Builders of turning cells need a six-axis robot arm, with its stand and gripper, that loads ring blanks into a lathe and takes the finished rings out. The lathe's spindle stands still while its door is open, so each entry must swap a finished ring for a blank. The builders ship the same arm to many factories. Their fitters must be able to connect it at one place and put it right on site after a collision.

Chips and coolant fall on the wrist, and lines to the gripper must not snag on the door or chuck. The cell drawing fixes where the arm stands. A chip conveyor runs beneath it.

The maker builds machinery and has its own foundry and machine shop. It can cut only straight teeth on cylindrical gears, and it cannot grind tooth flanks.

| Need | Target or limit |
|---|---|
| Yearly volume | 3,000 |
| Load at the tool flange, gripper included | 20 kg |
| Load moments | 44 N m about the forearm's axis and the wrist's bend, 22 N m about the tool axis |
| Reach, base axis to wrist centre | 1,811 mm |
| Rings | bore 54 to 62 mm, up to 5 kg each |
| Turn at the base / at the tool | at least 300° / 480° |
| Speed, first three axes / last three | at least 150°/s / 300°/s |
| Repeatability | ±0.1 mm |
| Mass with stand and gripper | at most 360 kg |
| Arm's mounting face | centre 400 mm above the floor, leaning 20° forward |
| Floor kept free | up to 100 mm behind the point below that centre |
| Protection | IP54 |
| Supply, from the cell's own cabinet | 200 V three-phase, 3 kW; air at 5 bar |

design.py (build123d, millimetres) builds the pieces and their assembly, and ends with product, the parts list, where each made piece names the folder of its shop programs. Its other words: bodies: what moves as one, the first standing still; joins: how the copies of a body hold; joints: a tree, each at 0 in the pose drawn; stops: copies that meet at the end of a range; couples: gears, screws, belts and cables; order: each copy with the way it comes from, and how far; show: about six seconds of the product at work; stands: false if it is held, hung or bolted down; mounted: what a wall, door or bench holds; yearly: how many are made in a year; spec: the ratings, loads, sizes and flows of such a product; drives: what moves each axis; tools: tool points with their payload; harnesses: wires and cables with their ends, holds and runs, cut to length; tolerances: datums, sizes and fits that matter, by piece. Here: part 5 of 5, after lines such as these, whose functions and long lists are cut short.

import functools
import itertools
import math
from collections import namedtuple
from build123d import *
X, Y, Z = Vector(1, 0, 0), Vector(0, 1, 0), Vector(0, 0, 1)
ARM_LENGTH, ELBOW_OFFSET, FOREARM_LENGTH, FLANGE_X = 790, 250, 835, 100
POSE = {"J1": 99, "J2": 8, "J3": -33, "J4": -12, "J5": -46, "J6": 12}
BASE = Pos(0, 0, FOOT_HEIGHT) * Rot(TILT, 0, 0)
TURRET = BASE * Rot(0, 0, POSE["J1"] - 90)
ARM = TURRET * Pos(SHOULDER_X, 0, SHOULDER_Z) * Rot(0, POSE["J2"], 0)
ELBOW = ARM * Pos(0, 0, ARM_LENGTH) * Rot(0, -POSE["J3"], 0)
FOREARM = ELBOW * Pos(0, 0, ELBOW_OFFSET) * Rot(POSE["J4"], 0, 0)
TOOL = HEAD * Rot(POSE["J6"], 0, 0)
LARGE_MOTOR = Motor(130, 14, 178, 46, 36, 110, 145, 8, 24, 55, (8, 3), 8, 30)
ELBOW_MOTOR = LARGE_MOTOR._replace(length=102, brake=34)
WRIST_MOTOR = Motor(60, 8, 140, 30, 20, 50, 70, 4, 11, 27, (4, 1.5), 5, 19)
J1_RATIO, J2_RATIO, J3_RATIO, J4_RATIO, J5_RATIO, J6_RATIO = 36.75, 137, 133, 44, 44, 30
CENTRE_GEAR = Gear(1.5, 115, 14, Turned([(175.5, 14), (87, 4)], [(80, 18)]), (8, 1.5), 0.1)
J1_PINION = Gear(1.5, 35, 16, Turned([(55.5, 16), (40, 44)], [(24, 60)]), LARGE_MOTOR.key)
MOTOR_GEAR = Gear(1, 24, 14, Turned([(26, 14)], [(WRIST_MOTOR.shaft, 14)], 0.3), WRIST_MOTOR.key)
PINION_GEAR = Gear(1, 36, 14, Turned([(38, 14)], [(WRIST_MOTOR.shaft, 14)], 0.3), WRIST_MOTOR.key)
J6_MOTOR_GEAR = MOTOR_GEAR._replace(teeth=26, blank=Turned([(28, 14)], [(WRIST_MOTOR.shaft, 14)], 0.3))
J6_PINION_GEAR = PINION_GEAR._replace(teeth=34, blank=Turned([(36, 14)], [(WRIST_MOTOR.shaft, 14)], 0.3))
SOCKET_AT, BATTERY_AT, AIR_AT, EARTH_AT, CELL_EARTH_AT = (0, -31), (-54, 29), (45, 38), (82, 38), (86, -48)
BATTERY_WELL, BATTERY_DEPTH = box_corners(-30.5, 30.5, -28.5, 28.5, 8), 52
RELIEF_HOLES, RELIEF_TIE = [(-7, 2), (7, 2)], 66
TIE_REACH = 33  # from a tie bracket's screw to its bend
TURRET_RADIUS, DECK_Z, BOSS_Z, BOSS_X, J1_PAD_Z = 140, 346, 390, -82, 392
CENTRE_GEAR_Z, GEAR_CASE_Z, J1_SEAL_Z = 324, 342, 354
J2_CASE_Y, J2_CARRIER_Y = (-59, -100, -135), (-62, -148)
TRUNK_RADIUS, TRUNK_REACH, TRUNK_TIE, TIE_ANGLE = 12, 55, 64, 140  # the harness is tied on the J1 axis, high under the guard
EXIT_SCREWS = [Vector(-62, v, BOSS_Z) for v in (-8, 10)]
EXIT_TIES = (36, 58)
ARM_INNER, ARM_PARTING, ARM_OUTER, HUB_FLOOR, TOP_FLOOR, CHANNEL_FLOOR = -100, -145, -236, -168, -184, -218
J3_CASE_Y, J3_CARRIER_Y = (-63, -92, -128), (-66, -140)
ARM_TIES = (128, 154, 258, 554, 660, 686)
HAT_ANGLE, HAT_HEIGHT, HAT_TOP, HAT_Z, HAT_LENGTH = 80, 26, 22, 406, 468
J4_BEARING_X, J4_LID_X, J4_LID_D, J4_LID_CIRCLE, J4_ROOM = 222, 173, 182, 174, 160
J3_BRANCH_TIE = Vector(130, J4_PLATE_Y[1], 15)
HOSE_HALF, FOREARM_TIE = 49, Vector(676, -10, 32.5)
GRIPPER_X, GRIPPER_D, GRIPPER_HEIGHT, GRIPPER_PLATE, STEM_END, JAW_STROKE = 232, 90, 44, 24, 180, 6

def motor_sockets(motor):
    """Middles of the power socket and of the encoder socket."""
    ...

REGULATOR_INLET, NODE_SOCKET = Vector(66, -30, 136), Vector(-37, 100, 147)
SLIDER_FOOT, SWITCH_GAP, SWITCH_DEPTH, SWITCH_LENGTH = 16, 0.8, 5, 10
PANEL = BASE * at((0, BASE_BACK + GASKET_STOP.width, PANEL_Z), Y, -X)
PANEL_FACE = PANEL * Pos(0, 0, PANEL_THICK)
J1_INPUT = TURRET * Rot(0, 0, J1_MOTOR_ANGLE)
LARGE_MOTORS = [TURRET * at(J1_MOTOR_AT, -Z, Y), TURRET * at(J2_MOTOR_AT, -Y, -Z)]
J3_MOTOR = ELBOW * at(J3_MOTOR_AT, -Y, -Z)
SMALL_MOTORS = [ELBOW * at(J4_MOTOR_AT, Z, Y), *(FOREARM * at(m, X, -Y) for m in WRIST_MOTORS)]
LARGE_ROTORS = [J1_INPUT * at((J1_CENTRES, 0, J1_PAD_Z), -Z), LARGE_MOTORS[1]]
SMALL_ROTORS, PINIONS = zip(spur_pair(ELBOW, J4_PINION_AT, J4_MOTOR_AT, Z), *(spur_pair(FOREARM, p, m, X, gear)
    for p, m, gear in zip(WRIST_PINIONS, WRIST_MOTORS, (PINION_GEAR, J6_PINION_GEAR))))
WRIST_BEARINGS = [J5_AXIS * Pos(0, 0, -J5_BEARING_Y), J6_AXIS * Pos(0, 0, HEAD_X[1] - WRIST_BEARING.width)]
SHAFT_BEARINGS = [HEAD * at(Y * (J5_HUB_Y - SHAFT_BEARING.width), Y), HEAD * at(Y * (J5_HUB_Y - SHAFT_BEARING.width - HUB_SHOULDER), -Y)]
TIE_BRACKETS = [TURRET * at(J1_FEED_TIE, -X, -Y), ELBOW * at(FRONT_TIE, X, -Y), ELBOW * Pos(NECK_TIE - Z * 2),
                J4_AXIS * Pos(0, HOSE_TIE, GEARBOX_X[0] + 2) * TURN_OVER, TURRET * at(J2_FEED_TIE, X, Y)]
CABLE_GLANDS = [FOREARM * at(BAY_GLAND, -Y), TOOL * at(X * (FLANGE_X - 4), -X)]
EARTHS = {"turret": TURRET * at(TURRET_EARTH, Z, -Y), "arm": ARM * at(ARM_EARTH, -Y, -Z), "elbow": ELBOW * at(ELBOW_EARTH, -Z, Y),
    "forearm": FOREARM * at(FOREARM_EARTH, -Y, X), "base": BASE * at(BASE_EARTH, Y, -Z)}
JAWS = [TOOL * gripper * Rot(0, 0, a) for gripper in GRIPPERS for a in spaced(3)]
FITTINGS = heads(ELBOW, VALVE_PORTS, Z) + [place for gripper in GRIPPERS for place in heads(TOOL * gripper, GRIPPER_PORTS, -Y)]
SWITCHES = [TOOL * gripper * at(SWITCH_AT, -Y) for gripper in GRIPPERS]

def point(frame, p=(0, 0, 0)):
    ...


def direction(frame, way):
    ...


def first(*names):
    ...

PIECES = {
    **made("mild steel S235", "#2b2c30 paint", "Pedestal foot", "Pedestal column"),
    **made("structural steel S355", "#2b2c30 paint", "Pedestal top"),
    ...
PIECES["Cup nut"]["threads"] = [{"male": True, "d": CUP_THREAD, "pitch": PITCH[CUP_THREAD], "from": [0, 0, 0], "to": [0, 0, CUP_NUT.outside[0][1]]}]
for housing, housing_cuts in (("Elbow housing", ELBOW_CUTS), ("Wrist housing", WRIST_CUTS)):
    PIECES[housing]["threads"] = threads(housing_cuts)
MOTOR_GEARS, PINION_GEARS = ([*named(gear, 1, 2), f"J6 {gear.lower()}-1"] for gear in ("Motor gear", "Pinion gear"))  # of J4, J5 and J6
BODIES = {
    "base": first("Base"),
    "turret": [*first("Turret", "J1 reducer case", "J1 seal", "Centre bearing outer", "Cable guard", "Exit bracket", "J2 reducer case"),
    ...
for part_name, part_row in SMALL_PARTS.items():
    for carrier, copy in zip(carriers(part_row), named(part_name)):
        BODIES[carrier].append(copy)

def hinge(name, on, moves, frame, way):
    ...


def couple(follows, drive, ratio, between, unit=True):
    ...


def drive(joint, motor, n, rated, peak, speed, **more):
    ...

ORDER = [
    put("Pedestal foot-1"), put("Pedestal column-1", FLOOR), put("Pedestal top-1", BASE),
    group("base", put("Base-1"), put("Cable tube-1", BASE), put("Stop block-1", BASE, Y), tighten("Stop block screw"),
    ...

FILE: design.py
# ---------------------------------------------------------------- wiring
# The controller stands in a cabinet of its own; its cable plugs into the base's connector.
#   200 V three-phase, from the six-axis amplifier: J1 and J2 12 A, J3 5 A, J4 to J6 3.5 A, on a power cable each; peaks of twice that last under a second
#   24 V brakes, from the stop board: 1 A (J1 to J3) and 0.4 A (J4 to J6), on two cores of each power cable. Stop buttons, gate and enabling switch
#     open the amplifier's two contactors and this rail, and the springs close all six brakes
#   5 V encoders, from the amplifier: 0.15 A each, with one twisted data pair, on a screened cable each
#   6 V from the four cells in the connector plate, through a 0.5 A fuse, spliced to all six encoder cables: keeps the counts while the power is off
#   24 V valves, from the controller's supply: 0.4 A, with their bus pair on one screened cable; air at 5 bar on a 6 mm hose
#   24 V jaw switches, from two inputs of the valves' bus node: 20 mA each, beside the four tool hoses
#   earth: a core to each motor, and a wire to a screw of its own on the base and on each link that carries 200 V
# Breaker, motor overload protection and the fuses of the 24 V and 5 V rails are in the cabinet.
# The screened cables keep jacket and screen right into the connector's screened modules, apart from the power contacts, and are earthed there.
# Twist, counting only what lies along the axis: J1 170 degrees in 390 mm, 440 a metre; J4 200 degrees in 540 mm, 370 a metre.
# The thin-walled ETFE cables bear 470 (3.8 across) and 375 (4.8). The power cores pass J1 as loose wires in a closed sleeve;
# all six get their jackets in a sealed boot under the guard, just above the tie.
EARTH_WIRES = {"turret": ("Turret-1", 2.5), "arm": ("Lower arm-1", 0.75), "elbow": ("Elbow housing-1", 0.75), "forearm": ("Forearm-1", 0.5),
    "base": ("Base-1", 2.5)}  # mm2
# mm2, diameter, A a phase, A of the brake
MOTOR_CABLES = {"J1": (2.5, 10, 12, 1), "J2": (2.5, 10, 12, 1), "J3": (0.75, 5.6, 5, 1), **dict.fromkeys(("J4", "J5", "J6"), (0.5, 4.8, 3.5, 0.4))}
SIGNAL_CABLE, POWER_CONTACTS = 3.8, 40
FEED_RADIUS, SLEEVE_RADIUS, WRIST_BUNDLE_RADIUS = 7, 20.5, 6.5
EXIT_SLOPE = TURRET * Pos(EXIT_SCREWS[0].X, -52, BOSS_Z - 2) * Rot(28, 0, 0)


def end(on, by, frame, p, out, **more):
    return {"on": on, "by": by, "at": point(frame, p), "out": direction(frame, out),
        **{word: direction(frame, v) if isinstance(v, Vector) else v for word, v in more.items()}}


def hold(frame, p, along, tie=None):
    return {**({"tie": tie} if tie else {}), "at": point(frame, p), "along": direction(frame, along)}


def bracket_tie(n, radius):
    return hold(TIE_BRACKETS[n - 1], (0, TIE_REACH + 4 + radius, 30), Z, f"Tie bracket-{n}")


def gland_grip(n):
    return {"by": f"Cable gland-{n}", **hold(CABLE_GLANDS[n - 1], Z * 20, Z)}


def led(frame, *points):
    return [point(frame, p) for p in points]


def motor_plugs(axis, on, motor, place, out, **more):
    kinds = ("M23", "M17") if motor.side > 100 else ("M12 power", "M12 8")
    return {f"{axis} {use}": end(on, kind, place, socket + out * motor.socket / 2, out, keyed="by its code ring and the length of its branch", **more)
            for use, kind, socket in zip(("power", "encoder"), kinds, motor_sockets(motor))}


def arm_cables():
    """Cables and single wires from the base's connector. The power cables have their jackets from the turret on."""
    cables, wires, power_contacts, signal_contacts = [], [], itertools.count(1), itertools.count(POWER_CONTACTS + 1)

    def numbered(cores, contacts):
        return [[net, str(next(contacts)), str(pin), colour, amps] for pin, (net, colour, amps) in enumerate(cores, 1)]

    def screened(kind, plug, cores):
        cables.append({"kind": f"{kind} screened robot cable", "d": SIGNAL_CABLE, "from": "connector", "to": plug, "cores": numbered(cores, signal_contacts)})

    screened("4x0.25", "valves", [("+24V", "brown", 0.4), ("BUS_A", "white", 0.05), ("0V", "blue", 0.4), ("BUS_B", "black", 0.05)])
    for axis, (mm2, d, amps, brake_amps) in MOTOR_CABLES.items():
        power = [("U", "red", amps), ("V", "white", amps), ("W", "black", amps), ("PE", "green-yellow", 0), ("BRAKE", "brown", brake_amps),
            ("BRAKE_0V", "blue", brake_amps)]
        encoder = [("5V", "red", 0.15), ("0V", "black", 0.15), ("DATA_A", "white", 0.05), ("DATA_B", "green", 0.05)]
        power, encoder = ([(f"{axis}_{net}", *rest) for net, *rest in cores] for cores in (power, encoder))
        screened("6x0.14", f"{axis} encoder", [*encoder, ("BATTERY", "pink", 0.01), ("BATTERY_0V", "grey", 0.01)])
        wires += [[net, f"{pole} splice.1", f"connector.{contact}", f"0.14 mm2 {colour}", load]
                  for pole, (net, contact, _, colour, load) in zip(("plus", "minus"), cables[-1]["cores"][-2:])]
        cores = numbered(power, power_contacts)
        sizes = [0.5 if "BRAKE" in net and mm2 > 1 else mm2 for net, *_ in cores]
        cables.append({"kind": f"4x{mm2} + 2x0.5 robot cable" if mm2 > 1 else f"6x{mm2} robot cable", "d": d, "from": "jackets", "to": f"{axis} power",
                       "cores": [[net, contact, pin, f"{colour} {size} mm2", load] for size, (net, contact, pin, colour, load) in zip(sizes, cores)]})
        wires += [[net, f"connector.{contact}", f"jackets.{contact}", f"{size} mm2 {colour} flex", load]
                  for size, (net, contact, _, colour, load) in zip(sizes, cores)]
    wires += [["PE", f"connector.{'PE' if link == 'base' else next(power_contacts)}", f"{link} earth.1", f"{mm2} mm2 green-yellow flex"]
              for link, (_, mm2) in EARTH_WIRES.items()]
    return cables, wires


def switch_cores(n):
    return [[f"JAW{n}_24V", "1", "1", "brown", 0.02], [f"JAW{n}_0V", "3", "3", "blue", 0.02], [f"JAW{n}_OPEN", "4", "4", "black", 0.01]]


ARM_CABLES, ARM_CORES = arm_cables()
ARM_HARNESS = {
    "name": "Arm", "after": "Wrist screw-1",

    "ends": {
        "connector": end("Connector housing-1", "heavy-duty", PANEL_FACE, (*SOCKET_AT, -14), -Z, drawn="Connector insert-1", amps=16, mm2=2.5),
        "jackets": {"by": "strip", "body": "turret", **hold(TURRET, Z * (BOSS_Z + TRUNK_TIE + 16), Z)},
        "plus splice": {"by": "splice", **hold(BASE, (62, 44, 118), Z)},
        "minus splice": {"by": "splice", **hold(BASE, (54, 66, 152), Y)},
        "battery": end("Battery box-1", "lead", PANEL_FACE, (*BATTERY_AT, -BATTERY_DEPTH), -Z, pitch=3, row=X),
        "earth": end("Connector plate-1", "ring M4", PANEL, EARTH_AT, -Y, row=-Z),
        **{f"{link} earth": end(on, "ring M4", EARTHS[link], (0, 0, 0), X, row=Z) for link, (on, _) in EARTH_WIRES.items()},
        "air in": end("Air inlet-1", "fitting", PANEL_FACE, (*AIR_AT, -20), -Z),
        "air out": end("Regulator-1", "fitting", ELBOW, REGULATOR_INLET, Y),
        "valves": end("Valve node-1", "M12 4", ELBOW, NODE_SOCKET, Y, exit=-Z),
        **motor_plugs("J1", "Large motor brake-1", LARGE_MOTOR, LARGE_MOTORS[0], Z),
        **motor_plugs("J2", "Large motor brake-2", LARGE_MOTOR, LARGE_MOTORS[1], Z),
        **motor_plugs("J3", "Elbow motor brake-1", ELBOW_MOTOR, J3_MOTOR, X, exit=Z),
        **motor_plugs("J4", "Wrist motor brake-1", WRIST_MOTOR, SMALL_MOTORS[0], Z),
        # the housings of these four plugs go on once their cables are through the gland
        **motor_plugs("J5", "Wrist motor brake-2", WRIST_MOTOR, SMALL_MOTORS[1], -Z, fitted_in_place=True),
        **motor_plugs("J6", "Wrist motor brake-3", WRIST_MOTOR, SMALL_MOTORS[2], -Z, fitted_in_place=True)},
    "holds": {
        "base": hold(PANEL, (0, -10 - TRUNK_RADIUS, -RELIEF_TIE), Z, "Strain relief-1"),
        "turret": {**hold(TURRET, Z * (BOSS_Z + TRUNK_TIE), Z, "Trunk bracket-1"), "after": "Tie bracket screw-6"},
        "J1 feed": hold(TIE_BRACKETS[0], (0, TIE_REACH + 4 + FEED_RADIUS, 30), X, "Tie bracket-1"), "J2 feed": bracket_tie(5, FEED_RADIUS),
        "mouth": hold(FOREARM, FOREARM_TIE, X, "Forearm bracket-1"),
        "elbow": bracket_tie(2, SLEEVE_RADIUS), "neck": bracket_tie(3, WRIST_BUNDLE_RADIUS),
        "forearm": gland_grip(1),
        **{f"exit {n}": hold(EXIT_SLOPE, (0, -v, 4 + SLEEVE_RADIUS), Y, "Exit bracket-1") for n, v in enumerate(EXIT_TIES, 1)},
        **{f"arm {n}": hold(ARM, (0, ARM_OUTER - HAT_HEIGHT + (TRUNK_RADIUS if n in (3, 4) else SLEEVE_RADIUS), z), Z, "Arm cover-1")
            for n, z in enumerate(ARM_TIES, 1)},
        "J3 branch": hold(ELBOW, J3_BRANCH_TIE - Y * 6.5, Z, "J4 motor cover-1"),
        "panel fork": hold(BASE, (0, 127, 93.5), Vector(0, 1, -0.25)), "valve fork": hold(ELBOW, (84, 78, 72), Vector(-0.7, 0.7, 0.2))},
    "runs": [
        ["connector", 28, "panel fork", 29, "base"],
        {"via": ["base", 600, *led(BASE, (0, 58, 62), (0, 14, 24), (0, -26, 64), (0, 0, 190)), "turret", 16, "jackets"], "cover": "sleeve"},
        ["panel fork", 125, *led(BASE, (30, 92, 92), (56, 56, 92)), "plus splice", 50, "minus splice", 52, "battery"],
        ["panel fork", 160, *led(BASE, (-14, 104, 92), (-48, 98, 98), (-78, 140, 115)), "earth"],
        ["panel fork", 125, *led(BASE, (-14, 104, 92), (-36, 96, 104)), "base earth"],
        ["air in", 310, *led(BASE, (-62, 100, 150), (-92, 100, 110), (-60, 134, 94), (-20, 116, 94)), "base"],
        {"via": ["jackets", 240, *led(TURRET, (-28, 24, 510), (-62, 54, 470), (-76, 84, 428)), "J1 feed"], "cover": "sleeve"},
        *(["J1 feed", length, *led(TURRET, (-56, 190, 412), (x, 194, 428)), f"J1 {use}"] for use, length, x in (("power", 200, 16), ("encoder", 180, -12))),
        {"via": ["jackets", 245, *led(TURRET, (26, 18, 503), (58, 34, 466)), "J2 feed"], "cover": "sleeve"},
        ["J2 feed", 90, "J2 power"], ["J2 feed", 85, "J2 encoder"],
        {"via": ["jackets", 215, *led(TURRET, (-26, -8, 502), (-52, -20, 470), (-54, -42, 430)), "exit 1"], "cover": "sleeve"},
        {"via": ["exit 1", EXIT_TIES[1] - EXIT_TIES[0], "exit 2", 630,
            *led(TURRET, (-55, -190, 322), (-2, -235, 275), (82, -250, 292), (157, -250, 349), (174, -248, 448)),
                 "arm 1", ARM_TIES[1] - ARM_TIES[0], "arm 2"], "cover": "grey sleeve 40"},
        {"via": ["arm 2", *(step for n in (3, 4, 5) for step in (ARM_TIES[n - 1] - ARM_TIES[n - 2] + n % 2, f"arm {n}"))], "cover": "sleeve"},
        {"via": ["arm 5", ARM_TIES[5] - ARM_TIES[4], "arm 6", 750, *led(ELBOW, (90, -230, 40), (250, -190, 85), (410, -90, 115), (400, 0, 110)), "elbow"],
            "cover": "grey sleeve 40"},
        ["elbow", 166, *led(ELBOW, (170, 58, 62)), "J3 branch"],
        *(["J3 branch", length, *led(ELBOW, (118, 40, -60), (90, 0, -104), (55, -16, -122), (x, 0, -122)), f"J3 {use}"]
            for use, length, x in (("power", 285, 23), ("encoder", 315, -7))),
        ["elbow", 115, "J4 power"], ["elbow", 100, "J4 encoder"],
        ["elbow", 190, *led(ELBOW, (180, 56, 70), (115, 60, 66)), "valve fork", 185, *led(ELBOW, (20, 112, 80), (-30, 124, 92)), "valves"],
        ["valve fork", 225, *led(ELBOW, (66, 112, 110), (70, 76, 138)), "air out"],
        ["elbow", 175, *led(ELBOW, (180, 38, 68), (142, 33, 88)), "neck"],
        {"via": ["neck", 668, *led(ELBOW, (124, 18, 200), (150, 2, 238)), *led(FOREARM, (275, -6, -6), (400, -12, 22), (560, -10, 28)), "mouth",
                 345, *led(FOREARM, (700, -16, 10), (676, -21, -14), (560, -14, -14), (490, -4, -4), (463, -16, 0)), "forearm"], "cover": "braid"},
        ["jackets", 175, *led(TURRET, (-24, 4, 492), (-52, 4, 456), (-68, 2, 410)), "turret earth"], ["arm 2", 195, "arm earth"],
        ["elbow", 175, *led(ELBOW, (180, 44, 60), (149, 24, 72)), "elbow earth"], ["forearm", 120, *led(FOREARM, (462, -92, -22), (444, -64, -40)), "forearm earth"],
        *(["forearm", length, plug] for plug, length in (("J5 power", 80), ("J5 encoder", 95), ("J6 power", 95), ("J6 encoder", 90)))],
    "wires": [*ARM_CORES, ["BATTERY", "battery.1", "plus splice.1", "0.25 mm2 red", 0.06],
        ["BATTERY_0V", "battery.2", "minus splice.1", "0.25 mm2 black", 0.06],
              ["PE", "connector.PE2", "earth.1", "2.5 mm2 green-yellow"]],
    "cables": [*ARM_CABLES, {"kind": "black PU hose 6x4", "d": 6, "from": "air in", "to": "air out"}],
}
# The tool lines are threaded through the gland and clamped on the bench, before the stem is bolted on; their rear ends are fed back through the wrist.
# They part from the gripper outside the stem: the hoses at their push-in fittings, and each switch at an M8 pair, whose socket is wired after threading.
SWITCH_PLUGS, DRESSED = [(Vector(FLANGE_X + 50, 0, side * 29), -Y * side) for side in (1, -1)], "Blanking plug-1"
TOOL_HOSES = {
    "name": "Tool hoses", "after": "Cable gland-2",
    "ends": {**{f"valve {n}": end(f"Push-in fitting-{n}", "fitting", place, Z * 16, Z, after=DRESSED) for n, place in enumerate(FITTINGS[:4], 1)},
             **{f"gripper {n}": end(f"Push-in fitting-{n + 10}", "fitting", place, Z * 16, Z, after=DRESSED) for n, place in enumerate(FITTINGS[10:], 1)},
             **{f"input {n}": end("Valve node-1", "M8 3", ELBOW, (-32, y, 173), Z, keyed="by its numbered tag", after=DRESSED) for n, y in ((1, -40), (2, -22))},
             **{f"socket {n}": end("Gripper stem-1", "M8 3", TOOL, p, way, mates=f"Jaw switch {n}.plug", fitted_in_place=True, keyed="by its numbered tag",
                                   after=DRESSED) for n, (p, way) in enumerate(SWITCH_PLUGS, 1)}},
    "holds": {"bush": {**bracket_tie(4, 6), "after": DRESSED}, "stem": gland_grip(2), "fork": hold(TOOL, (FLANGE_X + 14, 0, 0), X)},
    "runs": [*([f"valve {n}", 115 if n % 2 else 95, "bush"] for n in range(1, 5)),
             {"via": ["bush", 915, *led(FOREARM, (240, 12, 6), (420, 32, -8), (680, 32, -6), (770, 40, 20)), "stem"], "cover": "spiral"},
             ["stem", 38, "fork"],
             *(["fork", 75, f"gripper {n}"] for n in range(1, 5)),
             *([f"input {n}", 145, "bush"] for n in (1, 2)),
             *(["fork", 105, *led(TOOL, X * (FLANGE_X + 40) + way * 26, p + way * 50 - Z * p.Z / 2), f"socket {n}"] for n, (p, way) in enumerate(SWITCH_PLUGS, 1))],
    "cables": [*({"kind": "black PU hose 4x2.5", "d": 4, "from": f"valve {n}", "to": f"gripper {n}"} for n in range(1, 5)),
               *({"kind": "3x0.14 robot cable", "d": 3, "from": f"input {n}", "to": f"socket {n}", "cores": switch_cores(n)} for n in (1, 2))],
}
SWITCH_LEADS = [{
    "name": f"Jaw switch {n}",
    "ends": {"switch": end(f"Jaw switch-{n}", "lead", place, Z * SWITCH_LENGTH, Z),
             "plug": end("Gripper stem-1", "M8 3", TOOL, p, -way, mates=f"Tool hoses.socket {n}", keyed="by its numbered tag")},
    "runs": [["switch", 80, "plug"]],
    "cables": [{"kind": "3x0.14 robot cable", "d": 3, "from": "plug", "to": "switch", "cores": switch_cores(n)}],
} for n, (place, (p, way)) in enumerate(zip(SWITCHES, SWITCH_PLUGS), 1)]
HARNESSES = [ARM_HARNESS, TOOL_HOSES, *SWITCH_LEADS]

product = {
    "name": "Six-axis machine-tending robot, 20 kg",
    "yearly": 3000,
    "pieces": PIECES,
    "bodies": BODIES,
    # Both dowels of the stop block take the blow in shear, so they stay round: the reamer goes through block and base once the screws are tight
    "tolerances": {"together": [["Base", "Stop block"]]},
    "joins": [["Pedestal foot-1", "Pedestal column-1", "weld"], ["Pedestal column-1", "Pedestal top-1", "weld"],
              *([*first(a, b), "press"] for a, b in (
                  ("Cable tube", "Base"), ("J1 seal", "Turret"), ("Centre bearing inner", "J1 reducer input"), ("J4 seal", "Elbow housing"),
                  ("Lid seal", "J4 gear lid"), ("Wrist seal", "Wrist housing"), ("Tool dowel", "Tool flange"), ("Bevel seal", "Wrist head"),
                  ("Centre gear", "J1 reducer input"), ("J1 buffer", "J1 stop pin"),
                  ("Hub dowel", "J2 reducer carrier"), ("Spindle dowel", "Forearm"), ("Tube cap", "Turret"), ("Gripper dowel", "Gripper plate"),
                  ("J4 dowel", "Elbow housing"), ("Short diamond dowel", "Elbow housing"), ("Stem dowel", "Gripper stem"), ("Stem diamond dowel", "Gripper stem"))),
              *([f"Arm buffer-{n}", f"Arm stop pin-{n}", "press"] for n in (1, 2)), *([f"Pinion seal-{n}", "Wrist housing-1", "press"] for n in (1, 2)),
              ["Bay end gasket-1", "Forearm-1", "glue"], ["Guard flap-1", "Cable guard-1", "glue"],
              *([f"{dowel} dowel-{n}", f"{piece}-1", "press"] for n in (1, 2)
                for dowel, piece in (("Foot", "Pedestal top"), ("Stop block", "Base"))),
              ["Wrist seal-2", "J6 retainer-1", "press"], *([dowel, "Forearm-1", "press"] for dowel in first("Wrist dowel", "Wrist diamond dowel")),
              *([f"Short diamond dowel-{n}", "Gripper plate-1", "press"] for n in (2, 3)), ["Guide bush-1", "Guide ring-1", "snap"],
              ["Spindle liner-1", "J4 spindle-1", "snap"],
              *([f"Core plug-{n}", "Lower arm-1", "press"] for n in (1, 2, 3)),
              *([f"Blanking plug-{n}", f"Push-in fitting-{n + 4}", "press"] for n in range(1, 7)),  # the fitting's collet holds it
              *([f"Shaft bearing outer-{n}", "J5 hub-1", "press"] for n in (1, 2)),
              *([f"Pinion bearing inner-{n}", f"J{n // 2 + 3} hypoid pinion-1", "press"] for n in (2, 4, 6)),
              *([bolt, shaft, "glue"] for bolt, shaft in (
                  ("J1 pinion screw-1", "Large motor rotor-1"), ("Input gear screw-1", "Large motor rotor-2"), ("Input gear screw-2", "Elbow motor rotor-1"),
                  *((f"Motor gear screw-{n}", f"Wrist motor rotor-{n}") for n in (1, 2, 3)),
                  *((f"Pinion gear screw-{n}", f"J{n + 3} hypoid pinion-1") for n in (1, 2, 3)), ("J6 ring screw-1", "J6 shaft-1"))),
              ["Cross way plug-1", "Turret-1", "glue"]],  # thread sealant
    "joints": [hinge("J1", "base", "turret", TURRET * Pos(0, 0, 275), Z),
               hinge("J2", "turret", "arm", ARM * Pos(0, J2_CASE_Y[1], 0), Y),
               hinge("J3", "arm", "elbow", ELBOW * Pos(0, J3_CASE_Y[1], 0), -Y),
               hinge("J4", "elbow", "forearm", FOREARM * Pos(J4_BEARING_X, 0, 0), X),
               hinge("J5", "forearm", "head", WRIST_BEARINGS[0], Z),
               hinge("J6", "head", "flange", WRIST_BEARINGS[1], Z),
               *(hinge(name, on, name, place, way) for name, on, place, way in (
                   ("J1 centre gear", "turret", J1_INPUT * Pos(0, 0, GEAR_CASE_Z), Z), ("J1 rotor", "turret", LARGE_ROTORS[0], -Z),
                       ("J2 rotor", "turret", LARGE_ROTORS[1], -Z), ("J3 rotor", "elbow", J3_MOTOR, Z),
                   ("J4 pinion", "elbow", PINIONS[0], Z), ("J4 rotor", "elbow", SMALL_ROTORS[0], Z), ("J5 pinion", "forearm", PINIONS[1], Z),
                       ("J5 rotor", "forearm", SMALL_ROTORS[1], Z),
                   ("J6 shaft", "head", SHAFT_BEARINGS[1], Z), ("J6 pinion", "forearm", PINIONS[2], Z), ("J6 rotor", "forearm", SMALL_ROTORS[2], Z))),
               *({"name": f"jaw {n}", "type": "slide", "on": "flange", "moves": f"jaw {n}", "at": point(jaw, (34, 0, 36)), "axis": direction(jaw, X),
                   "range": [-JAW_STROKE, 0]} for n, jaw in enumerate(JAWS, 1))],
    # the controller limits all six axes; the hard stops of J1 to J3 lie just beyond its limits
    "stops": [{"joint": f"jaw {n}", "at": end, "between": [f"Gripper slider-{n}", f"Gripper body-{(n + 2) // 3}"]} for n in range(1, 7)
        for end in (-JAW_STROKE, 0)],
    "couples": [couple("J1 centre gear", "J1", -J1_RATIO, first("J1 reducer input", "J1 reducer carrier")),
                couple("J1 rotor", "J1 centre gear", -CENTRE_GEAR.teeth / J1_PINION.teeth, first("J1 pinion", "Centre gear"), False),
                couple("J2 rotor", "J2", J2_RATIO, first("J2 reducer input", "J2 reducer carrier")),
                couple("J3 rotor", "J3", -J3_RATIO, first("J3 reducer input", "J3 reducer carrier")),
                couple("J4 pinion", "J4", J4_RATIO, first("J4 hypoid pinion", "J4 ring gear")),
                couple("J5 pinion", "J5", J5_RATIO, first("J5 hypoid pinion", "J5 ring gear")),
                couple("J6 shaft", "J6", -1, first("Driving bevel", "Driven bevel"), False),
                # holds while J5 stands; when it moves, the controller turns the J6 pinion along with it
                couple("J6 pinion", "J6 shaft", J6_RATIO, first("J6 hypoid pinion", "J6 ring gear")),
                *(couple(f"J{n + 3} rotor", f"J{n + 3} pinion", -pinion.teeth / motor.teeth, [MOTOR_GEARS[n - 1], PINION_GEARS[n - 1]], False)
                    for n, motor, pinion in ((1, MOTOR_GEAR, PINION_GEAR), (2, MOTOR_GEAR, PINION_GEAR), (3, J6_MOTOR_GEAR, J6_PINION_GEAR)))],
    # rated: at most the stall torque times the ratio, less 15% in a cycloidal and 35% in a hypoid stage; peak: the controller's limit, which the gearing bears.
    # J5 also carries the torque of J6: 44 + 22 N m with the rated load
    "drives": [drive("J1", "Large motor", 1, 880, 1500, 195), drive("J2", "Large motor", 2, 1160, 2200, 175), drive("J3", "Elbow motor", 1, 450, 800, 180),
               drive("J4", "Wrist motor", 1, 80, 120, 360), drive("J5", "Wrist motor", 2, 80, 120, 360),
                   drive("J6", "Wrist motor", 3, 42, 60, 630, **{"with": "J5"}),
               *({"joint": f"jaw {n}", "by": [f"Gripper body-{(n + 2) // 3}", f"Gripper slider-{n}"], "rated": 300, "peak": 300, "speed": 60}
                   for n in range(1, 7))],
    "tools": [{"on": "Tool flange-1", "at": point(TOOL, (FLANGE_X, 0, 0)), "payload_kg": 20}],
    "harnesses": HARNESSES,
    "order": ORDER,
    "show": [{"move": {f"jaw {n}": -JAW_STROKE for n in (1, 2, 3)}, "seconds": 0.3},
             {"move": {"J2": -32, "J3": -8, "J5": -15}, "seconds": 1},
             {"move": {"J1": 65, "J2": -12, "J3": 14, "J4": 40, "J5": 50, "J6": 180, **{f"jaw {n}": -JAW_STROKE for n in (4, 5, 6)}}, "seconds": 1.4},
             {"move": {f"jaw {n}": 0 for n in (4, 5, 6)}, "seconds": 0.3},
             {"move": {"J1": -110, "J2": 5, "J3": 25, "J4": -60, "J5": -20, "J6": -90}, "seconds": 1.8},
             {"move": {axis: 0 for axis in POSE}, "seconds": 1.5},
             {"move": {f"jaw {n}": 0 for n in (1, 2, 3)}, "seconds": 0.3}],
    "stands": False,
    "mounted": ["Pedestal foot-1"],
    "spec": {"grams": 250000 + 66000 + 5500,  # arm, pedestal, and gripper with its valves
             "volts": 200, "watts": 3000, "ip": 54,  # gaskets and a gland close the forearm's motor bay; the sealant under its motor plate is not drawn
             "loads": [{"on": "Tool flange-1", "newtons": 200},
                 *({"joint": axis, "newton_metres": moment} for axis, moment in (("J4", 44), ("J5", 44), ("J6", 22)))],
             "flows": [{"of": "air", "bar": 5, "in": point(PANEL_FACE, (*AIR_AT, 14)), "out": point(ELBOW, REGULATOR_INLET - Y * 4), "bore": 4}]},
}
